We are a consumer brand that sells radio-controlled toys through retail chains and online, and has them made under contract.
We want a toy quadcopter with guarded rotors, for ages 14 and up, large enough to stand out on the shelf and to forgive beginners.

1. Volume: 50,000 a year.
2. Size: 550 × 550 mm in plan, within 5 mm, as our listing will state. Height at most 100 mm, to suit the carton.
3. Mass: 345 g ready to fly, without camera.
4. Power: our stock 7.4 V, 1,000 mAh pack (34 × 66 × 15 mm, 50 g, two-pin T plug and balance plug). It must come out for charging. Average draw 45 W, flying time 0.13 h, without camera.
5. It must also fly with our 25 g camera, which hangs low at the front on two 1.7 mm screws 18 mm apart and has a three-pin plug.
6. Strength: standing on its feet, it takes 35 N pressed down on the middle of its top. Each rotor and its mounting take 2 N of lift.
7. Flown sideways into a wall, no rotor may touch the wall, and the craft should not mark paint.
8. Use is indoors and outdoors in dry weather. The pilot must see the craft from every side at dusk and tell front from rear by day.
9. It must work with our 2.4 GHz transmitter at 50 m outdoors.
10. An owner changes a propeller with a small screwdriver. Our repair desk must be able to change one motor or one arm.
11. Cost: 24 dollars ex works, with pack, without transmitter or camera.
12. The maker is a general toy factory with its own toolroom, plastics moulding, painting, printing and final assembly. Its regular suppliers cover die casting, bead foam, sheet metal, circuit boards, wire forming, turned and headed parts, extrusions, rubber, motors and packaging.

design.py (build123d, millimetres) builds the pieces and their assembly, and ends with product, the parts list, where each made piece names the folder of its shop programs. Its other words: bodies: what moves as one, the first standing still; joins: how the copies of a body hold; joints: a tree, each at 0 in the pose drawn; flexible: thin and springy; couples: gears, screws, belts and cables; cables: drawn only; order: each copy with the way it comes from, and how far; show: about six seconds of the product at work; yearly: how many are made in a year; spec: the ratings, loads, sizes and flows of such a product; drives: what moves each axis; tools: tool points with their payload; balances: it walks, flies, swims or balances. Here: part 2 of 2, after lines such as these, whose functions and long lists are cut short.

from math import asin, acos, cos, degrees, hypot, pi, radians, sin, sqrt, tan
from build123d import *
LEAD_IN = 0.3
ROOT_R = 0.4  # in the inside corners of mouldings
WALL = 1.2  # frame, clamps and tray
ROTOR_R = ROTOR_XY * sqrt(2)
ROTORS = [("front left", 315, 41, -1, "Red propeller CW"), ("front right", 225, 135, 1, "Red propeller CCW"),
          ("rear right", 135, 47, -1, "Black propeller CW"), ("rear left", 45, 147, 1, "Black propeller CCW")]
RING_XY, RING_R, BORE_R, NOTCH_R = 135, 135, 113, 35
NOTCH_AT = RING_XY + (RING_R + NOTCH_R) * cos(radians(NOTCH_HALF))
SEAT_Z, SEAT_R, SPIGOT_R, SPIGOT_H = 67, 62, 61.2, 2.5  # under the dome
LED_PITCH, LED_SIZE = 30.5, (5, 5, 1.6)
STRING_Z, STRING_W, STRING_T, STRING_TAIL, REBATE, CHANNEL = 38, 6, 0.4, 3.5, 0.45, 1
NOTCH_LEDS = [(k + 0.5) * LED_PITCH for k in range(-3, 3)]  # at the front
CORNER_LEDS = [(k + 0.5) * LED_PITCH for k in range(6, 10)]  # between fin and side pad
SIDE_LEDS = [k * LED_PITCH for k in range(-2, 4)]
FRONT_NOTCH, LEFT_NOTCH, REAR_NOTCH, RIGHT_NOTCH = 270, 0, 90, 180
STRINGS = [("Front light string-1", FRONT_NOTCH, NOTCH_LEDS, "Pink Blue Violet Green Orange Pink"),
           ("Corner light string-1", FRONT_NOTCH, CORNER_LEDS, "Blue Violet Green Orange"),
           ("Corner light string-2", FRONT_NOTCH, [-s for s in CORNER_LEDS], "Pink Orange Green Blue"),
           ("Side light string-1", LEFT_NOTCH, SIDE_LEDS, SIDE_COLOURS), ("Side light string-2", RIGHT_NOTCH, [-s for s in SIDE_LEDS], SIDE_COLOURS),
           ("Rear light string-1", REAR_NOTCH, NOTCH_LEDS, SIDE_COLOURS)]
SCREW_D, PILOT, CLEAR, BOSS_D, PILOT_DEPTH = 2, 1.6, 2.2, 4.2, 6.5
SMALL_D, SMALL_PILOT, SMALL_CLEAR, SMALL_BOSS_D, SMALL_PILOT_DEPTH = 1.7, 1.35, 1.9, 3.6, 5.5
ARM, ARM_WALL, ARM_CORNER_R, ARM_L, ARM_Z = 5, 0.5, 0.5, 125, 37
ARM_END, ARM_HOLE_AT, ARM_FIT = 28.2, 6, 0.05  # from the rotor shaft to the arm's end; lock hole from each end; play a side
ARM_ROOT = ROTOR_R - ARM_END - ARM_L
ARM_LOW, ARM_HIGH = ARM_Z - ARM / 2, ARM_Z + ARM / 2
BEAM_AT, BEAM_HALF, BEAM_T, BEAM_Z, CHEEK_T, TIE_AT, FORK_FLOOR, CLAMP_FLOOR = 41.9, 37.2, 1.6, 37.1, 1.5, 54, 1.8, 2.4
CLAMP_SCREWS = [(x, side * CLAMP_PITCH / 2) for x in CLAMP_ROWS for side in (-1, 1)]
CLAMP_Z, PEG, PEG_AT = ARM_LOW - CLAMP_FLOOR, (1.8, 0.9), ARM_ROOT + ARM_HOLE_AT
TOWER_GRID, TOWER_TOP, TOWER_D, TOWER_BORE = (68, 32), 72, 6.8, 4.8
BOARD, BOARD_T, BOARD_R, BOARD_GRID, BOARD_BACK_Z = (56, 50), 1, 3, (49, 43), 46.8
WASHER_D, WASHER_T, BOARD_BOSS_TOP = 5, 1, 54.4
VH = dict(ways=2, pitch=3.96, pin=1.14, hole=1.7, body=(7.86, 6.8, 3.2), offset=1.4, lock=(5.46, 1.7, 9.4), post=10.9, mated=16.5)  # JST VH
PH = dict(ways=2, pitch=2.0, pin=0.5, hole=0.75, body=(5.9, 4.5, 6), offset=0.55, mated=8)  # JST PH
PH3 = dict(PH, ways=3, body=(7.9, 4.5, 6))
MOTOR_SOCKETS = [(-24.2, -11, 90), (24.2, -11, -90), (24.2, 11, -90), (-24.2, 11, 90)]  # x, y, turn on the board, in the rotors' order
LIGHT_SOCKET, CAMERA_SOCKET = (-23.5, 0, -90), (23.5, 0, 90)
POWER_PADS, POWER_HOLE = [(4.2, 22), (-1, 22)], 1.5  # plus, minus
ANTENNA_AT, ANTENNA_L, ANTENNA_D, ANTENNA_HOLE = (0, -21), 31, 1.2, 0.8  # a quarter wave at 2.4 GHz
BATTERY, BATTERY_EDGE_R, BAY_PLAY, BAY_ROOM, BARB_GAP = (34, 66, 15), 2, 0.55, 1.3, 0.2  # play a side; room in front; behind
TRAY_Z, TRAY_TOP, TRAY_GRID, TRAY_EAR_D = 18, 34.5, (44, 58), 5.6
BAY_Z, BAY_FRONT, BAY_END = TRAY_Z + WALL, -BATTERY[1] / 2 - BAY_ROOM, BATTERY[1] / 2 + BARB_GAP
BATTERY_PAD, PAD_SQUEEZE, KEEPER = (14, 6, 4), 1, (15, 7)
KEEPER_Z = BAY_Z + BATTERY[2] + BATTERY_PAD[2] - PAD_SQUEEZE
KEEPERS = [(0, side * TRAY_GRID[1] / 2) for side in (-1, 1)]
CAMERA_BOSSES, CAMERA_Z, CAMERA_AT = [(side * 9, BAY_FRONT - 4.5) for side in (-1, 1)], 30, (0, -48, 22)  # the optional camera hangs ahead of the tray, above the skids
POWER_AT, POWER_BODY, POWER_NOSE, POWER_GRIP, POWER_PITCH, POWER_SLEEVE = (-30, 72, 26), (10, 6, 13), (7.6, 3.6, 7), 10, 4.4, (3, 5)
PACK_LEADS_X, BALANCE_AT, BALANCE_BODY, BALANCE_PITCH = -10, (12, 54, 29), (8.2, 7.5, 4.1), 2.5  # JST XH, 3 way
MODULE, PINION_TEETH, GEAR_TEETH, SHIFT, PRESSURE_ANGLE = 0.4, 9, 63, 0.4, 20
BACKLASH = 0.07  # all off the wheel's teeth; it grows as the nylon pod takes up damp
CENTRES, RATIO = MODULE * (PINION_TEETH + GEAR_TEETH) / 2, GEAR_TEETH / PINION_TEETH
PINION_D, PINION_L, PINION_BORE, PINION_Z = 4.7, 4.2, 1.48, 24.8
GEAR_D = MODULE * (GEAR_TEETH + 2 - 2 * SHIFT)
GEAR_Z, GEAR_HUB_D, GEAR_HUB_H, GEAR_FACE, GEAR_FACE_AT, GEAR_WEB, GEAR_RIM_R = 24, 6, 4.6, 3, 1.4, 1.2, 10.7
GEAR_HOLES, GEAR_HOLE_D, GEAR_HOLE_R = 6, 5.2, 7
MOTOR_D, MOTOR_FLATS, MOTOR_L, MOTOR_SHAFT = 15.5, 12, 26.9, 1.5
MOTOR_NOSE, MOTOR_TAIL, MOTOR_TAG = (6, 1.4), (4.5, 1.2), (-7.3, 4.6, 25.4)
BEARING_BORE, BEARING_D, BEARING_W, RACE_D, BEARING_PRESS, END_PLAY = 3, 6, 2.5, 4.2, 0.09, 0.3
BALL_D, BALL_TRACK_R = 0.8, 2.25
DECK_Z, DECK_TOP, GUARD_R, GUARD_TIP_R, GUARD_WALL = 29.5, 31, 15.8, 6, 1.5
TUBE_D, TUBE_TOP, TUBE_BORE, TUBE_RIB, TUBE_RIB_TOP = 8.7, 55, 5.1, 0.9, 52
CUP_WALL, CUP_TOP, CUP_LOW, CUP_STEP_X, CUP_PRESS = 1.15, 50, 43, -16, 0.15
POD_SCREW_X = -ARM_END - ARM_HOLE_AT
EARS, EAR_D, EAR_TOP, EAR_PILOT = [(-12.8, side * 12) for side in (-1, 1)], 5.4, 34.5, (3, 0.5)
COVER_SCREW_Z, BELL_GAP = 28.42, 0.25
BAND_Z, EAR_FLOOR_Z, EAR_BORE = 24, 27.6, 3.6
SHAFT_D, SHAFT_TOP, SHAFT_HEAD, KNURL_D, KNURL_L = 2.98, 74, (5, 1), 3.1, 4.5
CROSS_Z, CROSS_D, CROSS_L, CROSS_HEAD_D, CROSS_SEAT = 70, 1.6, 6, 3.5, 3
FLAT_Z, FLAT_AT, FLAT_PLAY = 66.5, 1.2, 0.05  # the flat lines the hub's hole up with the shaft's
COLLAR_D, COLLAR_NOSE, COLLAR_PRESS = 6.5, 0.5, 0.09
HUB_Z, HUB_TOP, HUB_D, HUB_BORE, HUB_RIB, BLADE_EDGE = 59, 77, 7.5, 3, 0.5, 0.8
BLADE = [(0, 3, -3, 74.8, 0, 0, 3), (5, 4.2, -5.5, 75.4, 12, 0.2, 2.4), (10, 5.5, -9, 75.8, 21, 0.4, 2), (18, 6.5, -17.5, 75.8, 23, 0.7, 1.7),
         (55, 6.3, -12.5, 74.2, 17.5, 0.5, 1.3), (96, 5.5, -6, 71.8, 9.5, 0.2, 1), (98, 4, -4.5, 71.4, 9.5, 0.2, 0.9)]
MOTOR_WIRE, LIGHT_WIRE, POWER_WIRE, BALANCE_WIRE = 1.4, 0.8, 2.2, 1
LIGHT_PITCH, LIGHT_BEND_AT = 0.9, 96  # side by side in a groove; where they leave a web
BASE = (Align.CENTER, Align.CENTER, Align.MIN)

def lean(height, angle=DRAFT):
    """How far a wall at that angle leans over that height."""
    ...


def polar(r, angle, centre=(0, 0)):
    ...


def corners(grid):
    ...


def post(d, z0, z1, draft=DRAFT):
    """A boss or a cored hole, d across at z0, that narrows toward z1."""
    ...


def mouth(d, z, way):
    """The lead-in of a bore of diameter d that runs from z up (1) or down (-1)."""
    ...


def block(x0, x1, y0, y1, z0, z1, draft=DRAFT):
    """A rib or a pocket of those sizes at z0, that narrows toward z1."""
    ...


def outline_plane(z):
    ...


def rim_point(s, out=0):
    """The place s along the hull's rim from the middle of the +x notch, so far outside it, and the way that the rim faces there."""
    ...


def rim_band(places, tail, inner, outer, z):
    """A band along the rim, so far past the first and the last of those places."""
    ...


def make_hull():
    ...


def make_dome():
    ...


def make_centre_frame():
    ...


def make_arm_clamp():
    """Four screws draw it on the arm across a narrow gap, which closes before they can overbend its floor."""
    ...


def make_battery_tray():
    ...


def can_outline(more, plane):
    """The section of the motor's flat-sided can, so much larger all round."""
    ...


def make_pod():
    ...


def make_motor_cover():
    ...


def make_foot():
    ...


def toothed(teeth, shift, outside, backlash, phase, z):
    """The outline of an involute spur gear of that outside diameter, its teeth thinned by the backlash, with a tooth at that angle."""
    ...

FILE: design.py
def make_main_gear():
    web_z, top = GEAR_FACE_AT + (GEAR_FACE - GEAR_WEB) / 2, DECK_Z - END_PLAY - GEAR_Z
    with BuildPart() as gear:
        extrude(toothed(GEAR_TEETH, -SHIFT, GEAR_D, BACKLASH, 180 + 180 / GEAR_TEETH, GEAR_FACE_AT), amount=GEAR_FACE)
        add(post(2 * GEAR_RIM_R, GEAR_FACE_AT, web_z, 5), mode=Mode.SUBTRACT)
        add(post(2 * GEAR_RIM_R, GEAR_FACE_AT + GEAR_FACE, web_z + GEAR_WEB, 5), mode=Mode.SUBTRACT)
        add(post(GEAR_HUB_D, web_z, 0, 1))
        add(post(GEAR_HUB_D, web_z, GEAR_HUB_H, 1))
        fillet([e for e in gear.edges().filter_by_position(Axis.Z, web_z - 0.01, web_z + GEAR_WEB + 0.01) if e.geom_type == GeomType.CIRCLE], ROOT_R)
        add(post(RACE_D, GEAR_HUB_H, top, 0))  # bears on the lower bearing's inner ring
        with PolarLocations(GEAR_HOLE_R, GEAR_HOLES):
            add(post(GEAR_HOLE_D, 0, top, 0), mode=Mode.SUBTRACT)
        add(post(BEARING_BORE, 0, top, 0), mode=Mode.SUBTRACT)
        add(mouth(BEARING_BORE, 0, 1), mode=Mode.SUBTRACT)
    return gear.part


def make_rotor_shaft():
    """The head's shoulder is at z = 0; the knurl above it carries the main gear."""
    with BuildPart() as shaft:
        Cylinder(SHAFT_D / 2, SHAFT_TOP - GEAR_Z, align=BASE)
        chamfer(shaft.edges().sort_by(Axis.Z)[-1], LEAD_IN)
        Cylinder(KNURL_D / 2, KNURL_L, align=BASE)
        add(post(SHAFT_HEAD[0], 0, -SHAFT_HEAD[1], 0))
        fillet(shaft.edges().sort_by(Axis.Z)[0], LEAD_IN)
        with Locations((0, 0, CROSS_Z - GEAR_Z)):
            Cylinder(CROSS_D / 2, 2 * SHAFT_D, rotation=(90, 0, 0), mode=Mode.SUBTRACT)  # tapped M1.6
        add(block(-SHAFT_D, SHAFT_D, -SHAFT_D, -FLAT_AT, FLAT_Z - GEAR_Z, SHAFT_TOP, 0), mode=Mode.SUBTRACT)
    return shaft.part


def make_collar():
    """Pressed on the shaft, so that shaft and gear stay in the pod when the propeller is off."""
    top, bore = HUB_Z - TUBE_TOP, SHAFT_D - COLLAR_PRESS
    with BuildPart() as collar:
        add(post(COLLAR_D, COLLAR_NOSE, top, 1))
        add(post(RACE_D, COLLAR_NOSE, 0, 0))  # bears on the upper bearing's inner ring
        add(post(bore, top, 0, 0), mode=Mode.SUBTRACT)
        add(mouth(bore, top, -1), mode=Mode.SUBTRACT)
        add(post(bore + LEAD_IN, 0, LEAD_IN, 45), mode=Mode.SUBTRACT)
    return collar.part


def camber_line(row, sense):
    """Leading edge, middle and trailing edge of one section of the +x blade, halfway through its thickness."""
    r, lead, trail, z, angle, camber, _ = row
    drop = (lead - trail) * tan(radians(angle))
    return Vector(r, sense * lead, z), Vector(r, sense * (lead + trail) / 2, z - drop / 2 + camber), Vector(r, sense * trail, z - drop)


def cross_hole():
    """The hub's hole for the cross screw, with a seat for its head on the -y side."""
    with BuildPart() as hole:
        with Locations(Location((0, 0, CROSS_Z), (90, 0, 0))):
            add(post(CROSS_D + 0.1, -HUB_D, HUB_D, 0))
            add(post(CROSS_HEAD_D, CROSS_SEAT, HUB_D, 0))
    return hole.part


def make_propeller(sense):
    """Two cambered, twisted blades along x on a hub; sense 1 turns anticlockwise seen from above."""
    sections, waist = [], BLADE[0][3]
    for row in BLADE:
        lead, middle, trail = camber_line(row, sense)
        edge, body, nose = Vector(0, 0, BLADE_EDGE / 2), Vector(0, 0, row[-1] / 2), (lead - trail).normalized() * BLADE_EDGE / 3
        arcs = [(lead - nose + edge, middle + body, trail + nose + edge), (trail + nose + edge, trail, trail + nose - edge),
                (trail + nose - edge, middle - body, lead - nose - edge), (lead - nose - edge, lead, lead - nose + edge)]
        sections.append(Face(Wire([Edge.make_three_point_arc(*arc) for arc in arcs])))
    with BuildPart() as propeller:
        with BuildSketch(Plane.XZ) as hub:
            Polygon((0, HUB_Z), (HUB_D / 2 - lean(waist - HUB_Z), HUB_Z), (HUB_D / 2, waist), (HUB_D / 2 - 0.1, HUB_TOP), (0, HUB_TOP), align=None)
            fillet(hub.vertices().group_by(Axis.Y)[-1].sort_by(Axis.X)[-1], 0.6)
        revolve(axis=Axis.Z)
        blade = loft(sections, ruled=True)
        add(blade.rotate(Axis.Z, 180))
        # A drafted bore, in which four straight ribs centre the shaft and a flat clocks it
        with BuildPart(mode=Mode.SUBTRACT):
            add(post(wide := HUB_BORE + 0.04 + 2 * lean(HUB_TOP - HUB_Z), HUB_Z, HUB_TOP))
            with PolarLocations(0, 4, 45):
                add(block(HUB_BORE / 2, HUB_D / 2, -HUB_RIB / 2, HUB_RIB / 2, HUB_Z, HUB_TOP, 0), mode=Mode.SUBTRACT)
            with BuildSketch(Plane.YZ):
                flat = -FLAT_AT - FLAT_PLAY
                Polygon((-HUB_D / 2, FLAT_Z - 2), (flat, FLAT_Z + 0.8), (flat + lean(HUB_TOP - FLAT_Z), HUB_TOP), (-HUB_D / 2, HUB_TOP), align=None)
            extrude(amount=HUB_D / 2, both=True, mode=Mode.SUBTRACT)
            add(mouth(wide - 0.2, HUB_Z, 1))
        add(cross_hole(), mode=Mode.SUBTRACT)
    return propeller.part


def make_propeller_cw():
    return make_propeller(-1)


def make_propeller_ccw():
    return make_propeller(1)


def socket_pins(x, y, turn, kind):
    """The pins of a socket on the board, from pin 1."""
    return [polar((k - (kind["ways"] - 1) / 2) * kind["pitch"], turn, (x, y)) for k in range(kind["ways"])]


def make_flight_board():
    with BuildPart() as board:
        with BuildSketch():
            RectangleRounded(*BOARD, BOARD_R)
            for places, d in ((corners(BOARD_GRID), CLEAR), (POWER_PADS, POWER_HOLE), ([ANTENNA_AT], ANTENNA_HOLE), (socket_pins(*LIGHT_SOCKET, PH), PH["hole"]),
                              (socket_pins(*CAMERA_SOCKET, PH3), PH3["hole"]), ([pin for socket in MOTOR_SOCKETS for pin in socket_pins(*socket, VH)], VH["hole"])):
                with Locations(*places):
                    Circle(d / 2, mode=Mode.SUBTRACT)
        extrude(amount=BOARD_T)
    return board.part


# Bought parts

def make_arm():
    """Along +x from its inner end, with a lock hole near each end of its lower wall."""
    with BuildPart() as arm:
        with BuildSketch(Plane.YZ):
            RectangleRounded(ARM, ARM, ARM_CORNER_R)
            Rectangle(ARM - 2 * ARM_WALL, ARM - 2 * ARM_WALL, mode=Mode.SUBTRACT)
        extrude(amount=ARM_L)
        with Locations((ARM_HOLE_AT, 0), (ARM_L - ARM_HOLE_AT, 0)):
            add(post(SMALL_CLEAR, -ARM / 2, 0, 0), mode=Mode.SUBTRACT)
    return arm.part


def make_pinion():
    with BuildPart() as pinion:
        extrude(toothed(PINION_TEETH, SHIFT, PINION_D, backlash=0, phase=0, z=0), amount=PINION_L)
        add(post(PINION_BORE, 0, PINION_L, 0), mode=Mode.SUBTRACT)
        add(mouth(PINION_BORE, PINION_L, -1), mode=Mode.SUBTRACT)
    return pinion.part


def make_motor():
    """Can and end bell, the front face at z = 0, the shaft downward."""
    with BuildPart() as motor:
        extrude(can_outline(0, Plane.XY), amount=MOTOR_L)
        chamfer(motor.edges().group_by(Axis.Z)[0], LEAD_IN)
        add(post(MOTOR_NOSE[0], 0, -MOTOR_NOSE[1], 0))
        add(post(MOTOR_TAIL[0], MOTOR_L, MOTOR_L + MOTOR_TAIL[1], 0))
        x, y, z = MOTOR_TAG
        for side in (-1, 1):
            add(block(x - 0.6, x + 2, side * y - 0.7, side * y + 0.7, z, z + 0.4, 0))
        add(post(MOTOR_SHAFT + 0.04, -MOTOR_NOSE[1], MOTOR_L + 0.6, 0), mode=Mode.SUBTRACT)
        add(post(MOTOR_FLATS - 1.4, 1, MOTOR_L - 2, 0), mode=Mode.SUBTRACT)
    return motor.part


def make_motor_rotor():
    with BuildPart() as rotor:
        add(post(MOTOR_SHAFT, PINION_Z - DECK_TOP, MOTOR_L + 0.5, 0))
        add(post(MOTOR_FLATS - 2, 2.5, MOTOR_L - 8, 0))
        add(post(2 * MOTOR_SHAFT, 1.1, MOTOR_L - 2.1, 0))
    return rotor.part


def make_ring(bore, outside, height):
    with BuildPart() as ring:
        with BuildSketch():
            Circle(outside / 2)
            Circle(bore / 2, mode=Mode.SUBTRACT)
        extrude(amount=height)
    return ring.part


def make_bearing_outer_ring():
    with BuildPart() as ring:
        add(make_ring(RACE_D + 0.06, BEARING_D, BEARING_W))
        for z, way in ((0, 1), (BEARING_W, -1)):
            add(post(TUBE_BORE, z, z + way * 0.2, 0), mode=Mode.SUBTRACT)  # the shields lie under the faces
        with Locations((0, 0, BEARING_W / 2)):
            Torus(BALL_TRACK_R, BALL_D / 2 + 0.02, mode=Mode.SUBTRACT)
    return ring.part


def make_bearing_inner_ring():
    """With its row of balls, which runs in the outer ring's groove."""
    with BuildPart() as ring:
        add(make_ring(BEARING_BORE, RACE_D, BEARING_W))
        with Locations((0, 0, BEARING_W / 2)):
            Torus(BALL_TRACK_R, BALL_D / 2)
    return ring.part


def make_screw(d, length, head_d, head_h, point):
    """A pan head screw with a cross recess."""
    with BuildPart() as screw:
        with BuildSketch(Plane.XZ) as side:
            Polygon((0, -length), (0.1 * d if point > d / 2 else d / 2 - point, -length), (d / 2, point - length), (d / 2, 0), (head_d / 2, 0), (head_d / 2, head_h), (0, head_h), align=None)
            fillet(side.vertices().group_by(Axis.Y)[-1].sort_by(Axis.X)[-1], head_h / 2)
        revolve(axis=Axis.Z)
        with BuildSketch(outline_plane(head_h)):
            Rectangle(d, d / 4)
            Rectangle(d / 4, d)
        extrude(amount=-0.6 * head_h, mode=Mode.SUBTRACT)
    return screw.part


def make_tapping_screw(d, length):
    return make_screw(d, length, 1.9 * d, 0.83 * d, 0.8 * d)


def make_socket(kind):
    """A keyed JST header; origin between its pins on the board."""
    (length, width, height), y = kind["body"], -kind["offset"]
    with BuildPart() as socket:
        with Locations((0, y)):
            Box(length, width, height, align=BASE)
            with Locations((0, 0, 1.5)):
                Box(length - 1.6, width - 1.6, height, align=BASE, mode=Mode.SUBTRACT)
            with Locations((0, width / 2, 2.5)):
                Box(2, 2, height, align=BASE, mode=Mode.SUBTRACT)
        with Locations((0, 0, -3)):
            with GridLocations(kind["pitch"], 0, kind["ways"], 1):
                Box(kind["pin"], kind["pin"], height + 2, align=BASE)
    return socket.part


def make_plug(kind):
    """The housing that mates with it, where it sits; its contacts grip the pins."""
    (length, width, height), y = kind["body"], -kind["offset"]
    with BuildPart() as plug:
        with Locations((0, y, 1.5)):
            Box(length - 1.58, width - 1.58, kind["mated"] - 1.5, align=BASE)
        with Locations((0, y + width / 2 - 0.6, 3)):
            Box(1.8, 1, kind["mated"] - 3, align=BASE)
        with Locations((0, y, kind["mated"] - 0.8)):
            Box(length, width - 1, 0.8, align=BASE)
        with GridLocations(kind["pitch"], 0, 2, 1):
            Box(kind["pin"], kind["pin"], height - 0.5, align=BASE, mode=Mode.SUBTRACT)
    return plug.part


def make_motor_socket():
    """A JST VH header: two posts on a base, and a wall that keys and locks the plug."""
    with BuildPart() as socket:
        with Locations((0, -VH["offset"])):
            Box(*VH["body"], align=BASE)
            with Locations((0, (VH["body"][1] + VH["lock"][1]) / 2)):
                Box(*VH["lock"], align=BASE)
        with Locations((0, 0, -3)):
            with GridLocations(VH["pitch"], 0, 2, 1):
                Box(VH["pin"], VH["pin"], VH["post"] + 3, align=BASE)
    return socket.part


def make_motor_plug():
    """Its housing, with the lever of the lock outside that wall."""
    (length, width, base), (lock_l, lock_t, lock_h) = VH["body"], VH["lock"]
    face = width / 2 - VH["offset"]
    with BuildPart() as plug:
        add(block(-length / 2, length / 2, face - width, face - 0.1, base, VH["mated"], 0))
        add(block(-lock_l / 3, lock_l / 3, face - 1, face + lock_t + 1, lock_h + 1, lock_h + 2.5, 0))
        add(block(-lock_l / 3, lock_l / 3, face + lock_t + 0.1, face + lock_t + 1.1, lock_h - 3, VH["mated"] - 1, 0))
        with GridLocations(VH["pitch"], 0, 2, 1):
            Box(VH["pin"] - 0.04, VH["pin"] - 0.04, VH["post"] + 0.5, align=BASE, mode=Mode.SUBTRACT)  # its sprung contacts
    return plug.part


def power_nose(more):
    """The keyed nose of the power plug."""
    with BuildPart() as nose:
        Box(POWER_NOSE[0] + more, POWER_NOSE[1] + more, POWER_NOSE[2], align=BASE)
        chamfer(nose.edges().filter_by(Axis.Z).group_by(Axis.X)[0], 1)
    return nose.part


def make_power_socket():
    with BuildPart() as socket:
        Box(*POWER_BODY, align=BASE)
        add(power_nose(0), mode=Mode.SUBTRACT)
        with GridLocations(POWER_PITCH, 0, 2, 1):
            add(post(POWER_SLEEVE[0], POWER_BODY[2], POWER_BODY[2] + POWER_SLEEVE[1], 0))  # heat-shrink sleeves over its joints
    return socket.part


def make_battery_plug():
    with BuildPart() as plug:
        Box(*POWER_BODY[:2], POWER_GRIP, align=(Align.CENTER, Align.CENTER, Align.MAX))
        chamfer(plug.edges().group_by(Axis.Z)[0], 0.8)
        add(power_nose(0.02))
    return plug.part


def make_balance_plug():
    with BuildPart() as plug:
        Box(*BALANCE_BODY)
        with Locations((0, 1, BALANCE_BODY[2] / 2)):
            with GridLocations(2 * BALANCE_PITCH, 0, 2, 1):
                Box(0.8, BALANCE_BODY[1] - 2, 1.2)
        with Locations((0, BALANCE_BODY[1] / 2, 0)):
            with GridLocations(BALANCE_PITCH, 0, 3, 1):
                Box(1, 6, 1, mode=Mode.SUBTRACT)
    return plug.part


def make_battery():
    with BuildPart() as battery:
        Box(*BATTERY, align=BASE)
        fillet(battery.edges(), BATTERY_EDGE_R)
    return battery.part


def make_battery_pad():
    """At its free thickness, down from the face that sticks."""
    with BuildPart() as pad:
        Box(*BATTERY_PAD, align=(Align.CENTER, Align.CENTER, Align.MAX))
    return pad.part


def make_antenna():
    with BuildPart() as antenna:
        add(post(ANTENNA_D, 0, -ANTENNA_L, 0))
        add(post(ANTENNA_HOLE - 0.2, 0, BOARD_T + 0.5, 0))
    return antenna.part


def make_light_string(places):
    with BuildPart() as string:
        extrude(rim_band(places, STRING_TAIL, 0.06 - REBATE, 0.06 - REBATE + STRING_T, STRING_Z), amount=STRING_W)
    return string.part


def make_led():
    """A 5050 lamp that shines along +x."""
    with BuildPart() as led:
        Box(LED_SIZE[2] - 0.4, LED_SIZE[0], LED_SIZE[1], align=(Align.MIN, Align.CENTER, Align.CENTER))
        with BuildSketch(Plane.YZ):
            Circle(LED_SIZE[1] / 2 - 0.2)
        extrude(amount=LED_SIZE[2])
    return led.part


# Places

ARMS = [Location((0, 0, 0), (0, 0, bearing)) for _, bearing, *_ in ROTORS]
PODS = [arm * Location((ROTOR_R, 0, 0)) for arm in ARMS]
SPINS = [Location((*polar(ROTOR_R, bearing), 0), (0, 0, blade)) for _, bearing, blade, *_ in ROTORS]
BOARD_PLACE = Location((0, 0, BOARD_BACK_Z), (0, 180, 0))
MOTOR_PORTS = [BOARD_PLACE * Location((x, y, BOARD_T), (0, 0, turn)) for x, y, turn in MOTOR_SOCKETS]
LIGHT_PORT = BOARD_PLACE * Location((*LIGHT_SOCKET[:2], BOARD_T), (0, 0, LIGHT_SOCKET[2]))
CAMERA_PORT = BOARD_PLACE * Location((*CAMERA_SOCKET[:2], BOARD_T), (0, 0, CAMERA_SOCKET[2]))
POWER_PLACE = Location(POWER_AT, (90, 0, 0))
FRONT = Location((0, 0, 0), (0, 0, FRONT_NOTCH))
BEARING_ZS = (DECK_Z, TUBE_TOP - BEARING_W)

# Each lamp: its string, the notch of that string, its place along the rim, its colour
COLOURS = {"Pink": "#ff4fb4", "Blue": "#3cb4ff", "Violet": "#9a4cff", "Green": "#9be628", "Orange": "#ff9a2e"}
LAMPS = [(string, turn, s, colour) for string, turn, places, colours in STRINGS for s, colour in zip(places, colours.split())]


def lamp_places(colour):
    spots = [(turn, *rim_point(s, (0.12 if abs(s) < NOTCH_R else 0.06) - REBATE + STRING_T)) for _, turn, s, shade in LAMPS if shade == colour]
    return [Location((0, 0, 0), (0, 0, turn)) * Location((*at, STRING_Z + STRING_W / 2), (0, 0, facing)) for turn, at, facing in spots]


def from_below(x, y, z):
    """The place of a screw that is driven upward."""
    return Location((x, y, z), (180, 0, 0))


if __name__ == "__main__":
    cw, ccw, led = make_propeller_cw(), make_propeller_ccw(), make_led()
    clamp, arm, pod, cover, foot = make_arm_clamp(), make_arm(), make_pod(), make_motor_cover(), make_foot()
    gear, pinion, shaft, collar = make_main_gear(), make_pinion(), make_rotor_shaft(), make_collar()
    motor, armature, pad = make_motor(), make_motor_rotor(), make_battery_pad()
    string, corner_string = make_light_string(SIDE_LEDS), make_light_string(CORNER_LEDS)
    outer_ring, inner_ring = make_bearing_outer_ring(), make_bearing_inner_ring()
    washer, motor_socket, motor_plug = make_ring(CLEAR, WASHER_D, WASHER_T), make_motor_socket(), make_motor_plug()
    long_screw, short_screw = make_tapping_screw(SCREW_D, 8), make_tapping_screw(SCREW_D, 6)
    pod_screw, small_screw, cross_screw = make_tapping_screw(SMALL_D, 8), make_tapping_screw(SMALL_D, 6), make_screw(CROSS_D, CROSS_L, 3.2, 1.3, 0.2)
    assembly = Compound(children=[
        Location() * make_centre_frame(),  # Centre frame-1
        Location() * make_hull(),  # Hull-1
        Location() * make_dome(),  # Dome-1
        Location() * make_battery_tray(),  # Battery tray-1
        *[at * clamp for at in ARMS],  # Arm clamp
        *[at * Location((ARM_ROOT, 0, ARM_Z)) * arm for at in ARMS],  # Arm
        *[at * pod for at in PODS],  # Pod
        *[at * cover for at in PODS],  # Motor cover
        *[at * foot for at in PODS],  # Foot
        *[at * Location((-CENTRES, 0, DECK_TOP)) * motor for at in PODS],  # Motor
        *[at * Location((-CENTRES, 0, DECK_TOP)) * armature for at in PODS],  # Motor rotor
        *[at * Location((-CENTRES, 0, PINION_Z)) * pinion for at in PODS],  # Pinion
        *[at * Location((0, 0, GEAR_Z)) * gear for at in PODS],  # Main gear
        *[at * Location((0, 0, z)) * outer_ring for at in PODS for z in BEARING_ZS],  # Bearing outer ring
        *[at * Location((0, 0, z)) * inner_ring for at in PODS for z in BEARING_ZS],  # Bearing inner ring
        *[at * Location((0, 0, GEAR_Z)) * shaft for at in SPINS],  # Rotor shaft
        *[at * Location((0, 0, TUBE_TOP)) * collar for at in SPINS],  # Collar
        SPINS[0] * cw,  # Red propeller CW-1
        SPINS[1] * ccw,  # Red propeller CCW-1
        SPINS[2] * cw,  # Black propeller CW-1
        SPINS[3] * ccw,  # Black propeller CCW-1
        *[at * Location((0, -CROSS_SEAT, CROSS_Z), (90, 0, 0)) * cross_screw for at in SPINS],  # Propeller screw
        BOARD_PLACE * make_flight_board(),  # Flight board-1
        BOARD_PLACE * Location(ANTENNA_AT) * make_antenna(),  # Antenna-1
        *[Location((x, y, BOARD_BACK_Z)) * washer for x, y in corners(BOARD_GRID)],  # Board washer
        *[at * motor_socket for at in MOTOR_PORTS],  # Motor socket
        *[at * motor_plug for at in MOTOR_PORTS],  # Motor plug
        LIGHT_PORT * make_socket(PH),  # Light socket-1
        LIGHT_PORT * make_plug(PH),  # Light plug-1
        CAMERA_PORT * make_socket(PH3),  # Camera socket-1
        Location((0, 0, BAY_Z)) * make_battery(),  # Battery-1
        *[Location((x, y, KEEPER_Z)) * pad for x, y in KEEPERS],  # Battery pad
        POWER_PLACE * make_power_socket(),  # Power socket-1
        POWER_PLACE * make_battery_plug(),  # Battery plug-1
        Location(BALANCE_AT) * make_balance_plug(),  # Balance plug-1
        FRONT * make_light_string(NOTCH_LEDS),  # Front light string-1
        *[FRONT * at * corner_string for at in (Location(), Location((0, 0, 2 * STRING_Z + STRING_W), (180, 0, 0)))],  # Corner light string
        *[at * string for at in (Location(), Location((0, 0, 2 * STRING_Z + STRING_W), (0, RIGHT_NOTCH, 0)))],  # Side light string
        Location((0, 0, 0), (0, 0, REAR_NOTCH)) * make_light_string(NOTCH_LEDS),  # Rear light string-1
        *[at * led for at in lamp_places("Pink")],  # Pink LED
        *[at * led for at in lamp_places("Blue")],  # Blue LED
        *[at * led for at in lamp_places("Violet")],  # Violet LED
        *[at * led for at in lamp_places("Green")],  # Green LED
        *[at * led for at in lamp_places("Orange")],  # Orange LED
        *[from_below(x, y, BOARD_BACK_Z - BOARD_T) * long_screw for x, y in corners(BOARD_GRID)],  # Board screw
        *[from_below(x, y, TRAY_TOP - WALL) * short_screw for x, y in corners(TRAY_GRID)],  # Tray screw
        *[from_below(x, y, TOWER_TOP - WALL) * long_screw for x, y in corners(TOWER_GRID)],  # Dome screw
        *[at * from_below(x, y, CLAMP_Z) * pod_screw for at in ARMS for x, y in CLAMP_SCREWS],  # Clamp screw
        *[at * from_below(POD_SCREW_X, 0, COVER_SCREW_Z) * pod_screw for at in PODS],  # Pod screw
        *[at * from_below(x, y, EAR_FLOOR_Z) * small_screw for at in PODS for x, y in EARS],  # Foot screw
    ])


def spot(place, *point):
    return (place * Location(point)).position


def lead(d, colour, way):
    """A wire along those corners, each rounded to a little over three diameters."""
    way = [Vector(point) for point in way]
    heads = [(b - a).normalized() for a, b in zip(way, way[1:])]
    through = [(way[0], heads[0])]
    for corner, before, after in zip(way[1:], heads, heads[1:]):
        cut = max(3.3 * d * tan(radians(before.get_angle(after)) / 2), d)
        through += [(corner - before * cut, before), (corner + after * cut, after)]
    through.append((way[-1], heads[-1]))
    return {"d": d, "finish": f"{colour} plastic", "through": [["craft", [round(v, 2) for v in at], [round(v, 3) for v in head]] for at, head in through]}


def motor_leads(k):
    """From the motor's tags down inside its cover, through the arm, to its plug; the other sense has its poles the other way round."""
    sense, leads = ROTORS[k][3], []
    tag_x, tag_y, tag_z = MOTOR_TAG[0] - CENTRES, MOTOR_TAG[1], MOTOR_TAG[2] + DECK_TOP
    well_x, run_z, apart = -ARM_END + 3.9, ARM_Z + 0.6, MOTOR_WIRE / 2 + 0.05
    for pin, side, colour in zip((-1, 1), (-sense, sense), ("red", "blue") if sense < 0 else ("white", "black")):
        end, root = spot(MOTOR_PORTS[k], pin * VH["pitch"] / 2, 0, VH["mated"]), spot(ARMS[k], ARM_ROOT - 4, side * apart, run_z)
        dip = end.Z - (7.5 if abs(end.Y) < abs(MOTOR_SOCKETS[k][1]) else 5)
        leads.append(lead(MOTOR_WIRE, colour, [
            spot(PODS[k], tag_x, side * tag_y, tag_z), spot(PODS[k], tag_x - 0.1, side * tag_y, tag_z - 3), spot(PODS[k], well_x, side * apart, CUP_LOW + 2.5),
            spot(PODS[k], well_x, side * apart, run_z), root, (1.1 * root.X, 0.8 * root.Y, dip), (end.X, end.Y, dip), end]))
    return leads


def light_leads():
    """One pair from the plug, under the left beam, to the left string; from there a pair goes on to each next string, over the arms, so that all lift off with the hull."""
    leads, z, back = [], ARM_HIGH + LIGHT_WIRE, NOTCH_AT - NOTCH_R - REBATE
    chain = [Location((0, 0, 0), (0, 0, turn)) for turn in (LEFT_NOTCH, FRONT_NOTCH, RIGHT_NOTCH, REAR_NOTCH)]
    for pin, aside, colour in ((-1, LIGHT_PITCH * 1.5, "red"), (1, LIGHT_PITCH / 2, "black")):
        start, bend = spot(LIGHT_PORT, pin * PH["pitch"] / 2, 0, PH["mated"]), LIGHT_BEND_AT + aside * tan(radians(22.5))
        leads.append(lead(LIGHT_WIRE, colour, [start, start - (0, 0, 4), (BEAM_AT + 1, aside, start.Z - 3), (SEAT_R, aside, z), (back, aside, z)]))
        leads += [lead(LIGHT_WIRE, colour, [spot(a, back, -aside, z), spot(a, bend, -aside, z), spot(b, bend, aside, z), spot(b, back, aside, z)]) for a, b in zip(chain, chain[1:])]
    # A pair in the groove under each fin goes on to the corner's string
    for side in (-1, 1):
        for out, lap, colour in ((-0.6, 1, "black"), (-0.6 - LIGHT_PITCH, 3.5, "red")):
            first, last = NOTCH_LEDS[-1] + STRING_TAIL - lap, CORNER_LEDS[0] - STRING_TAIL + lap
            way = [(first, STRING_T / 2 - REBATE), *((first + (last - first) * k / 20, out) for k in range(1, 20, 2)), (last, STRING_T / 2 - REBATE)]
            leads.append(lead(LIGHT_WIRE, colour, [spot(FRONT, *rim_point(side * s, at)[0], STRING_Z) for s, at in way]))
    return leads


def power_leads():
    """The board's pigtail, over the pack and back along the tray's side; the pack's leads, in a level loop to their plug; the balance lead."""
    leads, back, over = [], BATTERY[1] / 2, KEEPER_Z + 1.7
    for pad, side, colour in zip(POWER_PADS, (-1, 1), ("red", "black")):
        start, aside = spot(BOARD_PLACE, *pad, 0), side * (POWER_WIRE / 2 + 0.2)
        socket, plug = (spot(POWER_PLACE, side * POWER_PITCH / 2, 0, z) for z in (POWER_BODY[2] + POWER_SLEEVE[1], -POWER_GRIP))
        x, turn = PACK_LEADS_X - aside, plug.Y + 12 - aside
        leads.append(lead(POWER_WIRE, colour, [start, (start.X, start.Y, over), (aside - TRAY_GRID[0] / 2 - 1, start.Y + aside - 2.5, over), (socket.X, start.Y + 3 + aside, socket.Z), socket]))
        leads.append(lead(POWER_WIRE, colour, [(x, back, BALANCE_AT[2]), (x, turn, plug.Z), (plug.X, turn, plug.Z), plug]))
    for side, colour in ((-1, "red"), (0, "blue"), (1, "black")):
        x = BALANCE_AT[0] + side * BALANCE_PITCH
        leads.append(lead(BALANCE_WIRE, colour, [(x, back, BALANCE_AT[2]), (x, BALANCE_AT[1] - BALANCE_BODY[1] / 2, BALANCE_AT[2])]))
    return leads


UP, DOWN, FOUR = [0, 0, 1], [0, 0, -1], range(1, 5)
LAMP_COPIES = [(f"{colour} LED-{sum(lamp[3] == colour for lamp in LAMPS[:k + 1])}", string) for k, (string, _, _, colour) in enumerate(LAMPS)]


def copies(piece, numbers=FOUR):
    return [f"{piece}-{n}" for n in numbers]


def pair(piece, n):
    """The two copies of a piece that belong to rotor n."""
    return copies(piece, (2 * n - 1, 2 * n))


def put(what, way, travel):
    return {"put": what if isinstance(what, list) else [what], "from": way, "travel": travel}


def drive_steps(n):
    """One pod with its motor, gears, foot, cover and arm."""
    inward = [*polar(-1, ROTORS[n - 1][1]), 0]
    lower, upper = ([f"Bearing outer ring-{k}", f"Bearing inner ring-{k}"] for k in (2 * n - 1, 2 * n))
    return [{"group": f"motor {n}", "steps": [{"put": [f"Motor-{n}", f"Motor rotor-{n}"]}, put(f"Pinion-{n}", DOWN, 10)]},
            {"group": f"shaft {n}", "steps": [{"put": [f"Rotor shaft-{n}"]}, put(f"Main gear-{n}", UP, 60)]},
            {"group": f"drive {n}", "steps": [
                {"put": [f"Pod-{n}"]}, put(lower, DOWN, 10), put(upper, UP, 10), put(f"@motor {n}", UP, 35), put(f"@shaft {n}", DOWN, 60), put(f"Collar-{n}", UP, 25),
                put(f"Foot-{n}", DOWN, 15), put(pair("Foot screw", n), DOWN, 12), put(f"Motor cover-{n}", inward, 35), put(f"Arm-{n}", inward, 25), put(f"Pod screw-{n}", DOWN, 12)]}]


PACK = "lithium polymer battery 2S 7.4 V 1000 mAh 25C with protection board and thermistor, power plug and balance plug"
MOTOR = "brushed DC motor 050 size 7.4 V 3.6 A 42000 rpm, 1.5 mm shaft"
BEARING = "ball bearing MR63ZZ 3 x 6 x 2.5"
STRIP = "self-adhesive flexible LED strip 7.4 V 0.3 W, 6 x 160, with resistors"
RED, BLACK = "#e01820 plastic", "#1c1c1f plastic"

product = {
    "name": "Toy quadcopter with guard hull",
    "yearly": 50000,
    "pieces": {
        "Hull": {"folder": "hull", "material": "foam", "finish": "#38383c plastic"},  # expanded polypropylene bead foam
        "Dome": {"folder": "dome", "material": "PP", "finish": "#101012 plastic"},
        "Centre frame": {"folder": "centre_frame", "material": "ABS", "finish": BLACK},
        "Arm clamp": {"folder": "arm_clamp", "material": "ABS", "finish": BLACK},
        "Battery tray": {"folder": "battery_tray", "material": "ABS", "finish": BLACK},
        "Pod": {"folder": "pod", "material": "PA6", "finish": BLACK},
        "Motor cover": {"folder": "motor_cover", "material": "PA6", "finish": BLACK},
        "Foot": {"folder": "foot", "material": "PA6", "finish": BLACK},
        "Main gear": {"folder": "main_gear", "material": "acetal (POM)", "finish": "white plastic"},
        "Rotor shaft": {"folder": "rotor_shaft", "material": "cold-heading steel C10C", "finish": "nickel"},
        "Collar": {"folder": "collar", "material": "acetal (POM)", "finish": BLACK},
        "Red propeller CW": {"folder": "propeller_cw", "material": "PP", "finish": RED},
        "Red propeller CCW": {"folder": "propeller_ccw", "material": "PP", "finish": RED},
        "Black propeller CW": {"folder": "propeller_cw", "material": "PP", "finish": "#2c2d32 plastic"},
        "Black propeller CCW": {"folder": "propeller_ccw", "material": "PP", "finish": "#2c2d32 plastic"},
        "Flight board": {"folder": "flight_board", "material": "FR4", "finish": "#b01818 plastic"},
        "Arm": {"bought": "pultruded carbon fibre square tube 5 x 5 x 0.5, cut to 125, drilled and deburred", "material": "carbon fibre", "finish": BLACK, "grams": 1.7},
        "Pinion": {"bought": f"brass motor pinion, module 0.4, 9 teeth, profile shift +{SHIFT}, {PINION_D} outside, for a 1.5 mm shaft", "material": "brass", "finish": "brass", "grams": 0.35},
        "Motor": {"bought": MOTOR, "material": "steel", "finish": "zinc steel", "grams": 12.5},
        "Motor rotor": {"bought": MOTOR, "material": "steel", "finish": "copper", "grams": 5.5},
        "Bearing outer ring": {"bought": BEARING, "material": "steel", "finish": "steel", "grams": 0.2},
        "Bearing inner ring": {"bought": BEARING, "material": "steel", "finish": "steel", "grams": 0.1},
        "Battery": {"bought": PACK, "finish": "#2458b8 plastic", "grams": 50},
        "Battery plug": {"bought": "mini T plug, 2 pole, 20 A", "material": "PA6", "finish": RED, "grams": 0.9},
        "Balance plug": {"bought": "JST XHP-3 plug, 3 A", "material": "PA6", "finish": "white plastic", "grams": 0.3},
        "Power socket": {"bought": "mini T socket, 2 pole, 20 A", "material": "PA6", "finish": RED, "grams": 0.9},
        "Motor socket": {"bought": "JST B2P-VH socket, 10 A", "material": "PA6", "finish": "white plastic", "grams": 0.5},
        "Motor plug": {"bought": "JST VHR-2N plug, 10 A", "material": "PA6", "finish": "white plastic", "grams": 0.55},
        "Camera socket": {"bought": "JST B3B-PH-K socket, 2 A", "material": "PA6", "finish": "white plastic", "grams": 0.2},
        "Light socket": {"bought": "JST B2B-PH-K socket, 2 A", "material": "PA6", "finish": "white plastic", "grams": 0.15},
        "Light plug": {"bought": "JST PHR-2 plug, 2 A", "material": "PA6", "finish": "white plastic", "grams": 0.1},
        "Antenna": {"bought": "wire antenna 2.4 GHz, 31 mm", "material": "copper", "finish": "light grey plastic", "grams": 0.1},
        "Battery pad": {"bought": "self-adhesive foam pad 14 x 6 x 4", "material": "foam", "finish": "black rubber", "grams": 0.03},

        "Board washer": {"bought": "silicone washer 2.2 x 5 x 1", "material": "silicone", "finish": "light grey rubber", "grams": 0.02},
        "Front light string": {"bought": STRIP, "finish": "#2a2a2d plastic", "grams": 0.6, "flexible": True},
        "Corner light string": {"bought": "self-adhesive flexible LED strip 7.4 V 0.2 W, 6 x 99, with resistors", "finish": "#2a2a2d plastic", "grams": 0.35, "flexible": True},
        "Side light string": {"bought": STRIP, "finish": "#2a2a2d plastic", "grams": 0.6, "flexible": True},
        "Rear light string": {"bought": STRIP, "finish": "#2a2a2d plastic", "grams": 0.6, "flexible": True},
        **{f"{name} LED": {"bought": f"LED 5050 {name.lower()} 0.04 W, on its strip", "finish": f"{colour} plastic", "grams": 0.03} for name, colour in COLOURS.items()},
        "Propeller screw": {"bought": "ISO7045 M1.6x6"},  # with a nylon locking patch
        "Board screw": {"bought": "TAPPING 2x8"},
        "Tray screw": {"bought": "TAPPING 2x6"},
        "Dome screw": {"bought": "TAPPING 2x8"},
        "Clamp screw": {"bought": "TAPPING 1.7x8"},
        "Foot screw": {"bought": "TAPPING 1.7x6"},
        "Pod screw": {"bought": "TAPPING 1.7x8"},
    },
    "bodies": {
        "craft": ["Centre frame-1"],
        **{f"{name} rotor": [f"Rotor shaft-{n}", f"Main gear-{n}", f"Collar-{n}", f"{propeller}-1", f"Propeller screw-{n}", *pair("Bearing inner ring", n)]
           for n, (name, *_, propeller) in enumerate(ROTORS, 1)},
        **{f"{name} armature": [f"Motor rotor-{n}", f"Pinion-{n}"] for n, (name, *_) in enumerate(ROTORS, 1)},
    },
    "joins": [
        *[join for n in FOUR for join in (
            [f"Motor-{n}", f"Pod-{n}", "press"], [f"Pinion-{n}", f"Motor rotor-{n}", "press"], [f"Main gear-{n}", f"Rotor shaft-{n}", "press"],
            *([ring, f"Pod-{n}", "press"] for ring in pair("Bearing outer ring", n)), [f"Arm-{n}", f"Arm clamp-{n}", "clamp"],
            [f"Arm-{n}", f"Pod-{n}", "press"], [f"Collar-{n}", f"Rotor shaft-{n}", "press"],
            [f"Motor socket-{n}", "Flight board-1", "solder"], [f"Motor plug-{n}", f"Motor socket-{n}", "press"])],
        ["Light socket-1", "Flight board-1", "solder"], ["Light plug-1", "Light socket-1", "press"], ["Antenna-1", "Flight board-1", "solder"],
        ["Camera socket-1", "Flight board-1", "solder"], ["Battery plug-1", "Power socket-1", "press"], ["Battery-1", "Battery tray-1", "snap"],
        *[[pad, "Centre frame-1", "glue"] for pad in pair("Battery pad", 1)],
        *[[string, "Hull-1", "glue"] for string, *_ in STRINGS], *[[lamp, string, "solder"] for lamp, string in LAMP_COPIES],
    ],
    "joints": [joint for (name, *_), pod in zip(ROTORS, PODS) for joint in (
        {"name": name, "type": "hinge", "on": "craft", "moves": f"{name} rotor", "at": list(spot(pod, 0, 0, TUBE_TOP)), "axis": UP},
        {"name": f"{name} motor", "type": "hinge", "on": "craft", "moves": f"{name} armature", "at": list(spot(pod, -CENTRES, 0, DECK_TOP)), "axis": UP})],
    "couples": [{"follows": f"{name} motor", "drive": name, "ratio": -RATIO, "between": [f"Pinion-{n}", f"Main gear-{n}"]} for n, (name, *_) in enumerate(ROTORS, 1)],
    # The motor gives 2.7 mN m for good and 4.9 at its 4.2 A limit (1.25 mN m/A, 0.53 ohm, 0.25 A idle), through 7:1 at 90%.
    # Hover takes 0.015 N m at 4,500 rpm and 2.2 A, and 0.016 N m with the payload.
    # Flat out a propeller takes 0.026 N m at 6,000 rpm and lifts 1.8 N: 1.7 times the weight in all, twice on a fresh pack.
    "drives": [{"joint": name, "by": [f"Motor-{n}", f"Motor rotor-{n}"], "rated": 0.017, "peak": 0.03, "speed": 36000, "brake": False} for n, (name, *_) in enumerate(ROTORS, 1)],
    "tools": [{"on": "Battery tray-1", "at": list(CAMERA_AT), "payload_kg": 0.025}],  # the optional camera, on the tray's two bosses and the camera socket
    "balances": True,
    # VBAT: the pack, 7.4 V, 25 A at most (6.5 A in hover, 15 A flat out, 17.5 A at the limits), by 18 AWG leads, the red plug and the pigtail to J1 and the 20 A fuse F1. Pulling that plug is the cut-off.
    # +3V3: U4 from VBAT, 50 mA, for the controller U1, the gyro and accelerometer U2 and the receiver U3 with its antenna.
    # Motors front left, front right, rear right, rear left: Q1 to Q4 with flyback diodes D1 to D4, 10 A sockets J2 to J5, 22 AWG pairs in the arms.
    # U1 reads each motor's current on its own shunt, R16 to R19, and trims the duty to 4.2 A; a blocked rotor, which would draw 14 A, stays at that limit, and after 0.3 s all four stop.
    # Rim lights: Q5, socket J6, one 30 AWG pair from string to string, 0.25 A in all. Camera: socket J7, with VBAT for 0.3 A and a trigger from U1. There are no brakes, encoders or fans.
    # A dab of glue keeps the light leads in each groove
    "cables": [*(wire for k in range(len(ROTORS)) for wire in motor_leads(k)), *light_leads(), *power_leads()],
    # Each motor's leads, with their plug on, are pushed through the arm from its root and soldered to the tags while the cover is slid back along the arm; a motor is changed the same way.
    # The pigtail is soldered to the board on the bench; the battery comes with its two plugs on its leads
    "order": [
        *(step for n in FOUR for step in drive_steps(n)),
        {"group": "board", "steps": [{"put": ["Flight board-1"]}, put([*copies("Motor socket"), "Light socket-1", "Camera socket-1"], DOWN, 10), put("Antenna-1", UP, 10), put("Power socket-1", DOWN, 10)]},
        *({"group": string, "steps": [{"put": [string]}, put([lamp for lamp, on in LAMP_COPIES if on == string], UP, 10)]} for string, *_ in STRINGS),
        {"group": "hull", "steps": [{"put": ["Hull-1"]}, *(put(f"@{string}", DOWN, 15) for string, *_ in STRINGS)]},
        {"put": ["Centre frame-1"]}, put(pair("Battery pad", 1), DOWN, 10), put(copies("Board washer"), DOWN, 20), put("@board", DOWN, 50), put(copies("Board screw"), DOWN, 20),
        *(step for n in FOUR for step in (put(f"@drive {n}", DOWN, 15), put(f"Arm clamp-{n}", DOWN, 15), put(copies("Clamp screw", range(4 * n - 3, 4 * n + 1)), DOWN, 15))),
        put(copies("Motor plug"), DOWN, 15), put("Battery tray-1", DOWN, 25), put(copies("Tray screw"), DOWN, 20),
        put("@hull", UP, 60), put("Light plug-1", DOWN, 25), put("Dome-1", UP, 25), put(copies("Dome screw"), DOWN, 55),
        *(step for n, (_, _, blade, _, propeller) in enumerate(ROTORS, 1) for step in (put(f"{propeller}-1", UP, 25), put(f"Propeller screw-{n}", [*polar(1, blade - 90), 0], 12))),
        put("Battery-1", [0, 1, 0], 75), put("Balance plug-1", [0, 1, 0], 20), put("Battery plug-1", [0, 1, 0], 20),
    ],
    "show": [{"light": True, "seconds": 0.6},
             {"move": {name: sense * 360 for name, _, _, sense, _ in ROTORS}, "seconds": 1.2},
             {"move": {name: sense * 1800 for name, _, _, sense, _ in ROTORS}, "seconds": 2.2, "steady": True},
             {"move": {name: sense * (3600 if "rear" in name else 2880) for name, _, _, sense, _ in ROTORS}, "seconds": 2, "steady": True}],
    "spec": {"size": [550, 550, None], "grams": 345,
             # A landing at nine times its weight, and each rotor's full thrust
             "loads": [{"on": "Dome-1", "newtons": 35, "way": DOWN}, *({"on": f"{propeller}-1", "newtons": 2, "way": UP} for *_, propeller in ROTORS)],
             "volts": 7.4, "watts": 45, "run_hours": 0.13},
}
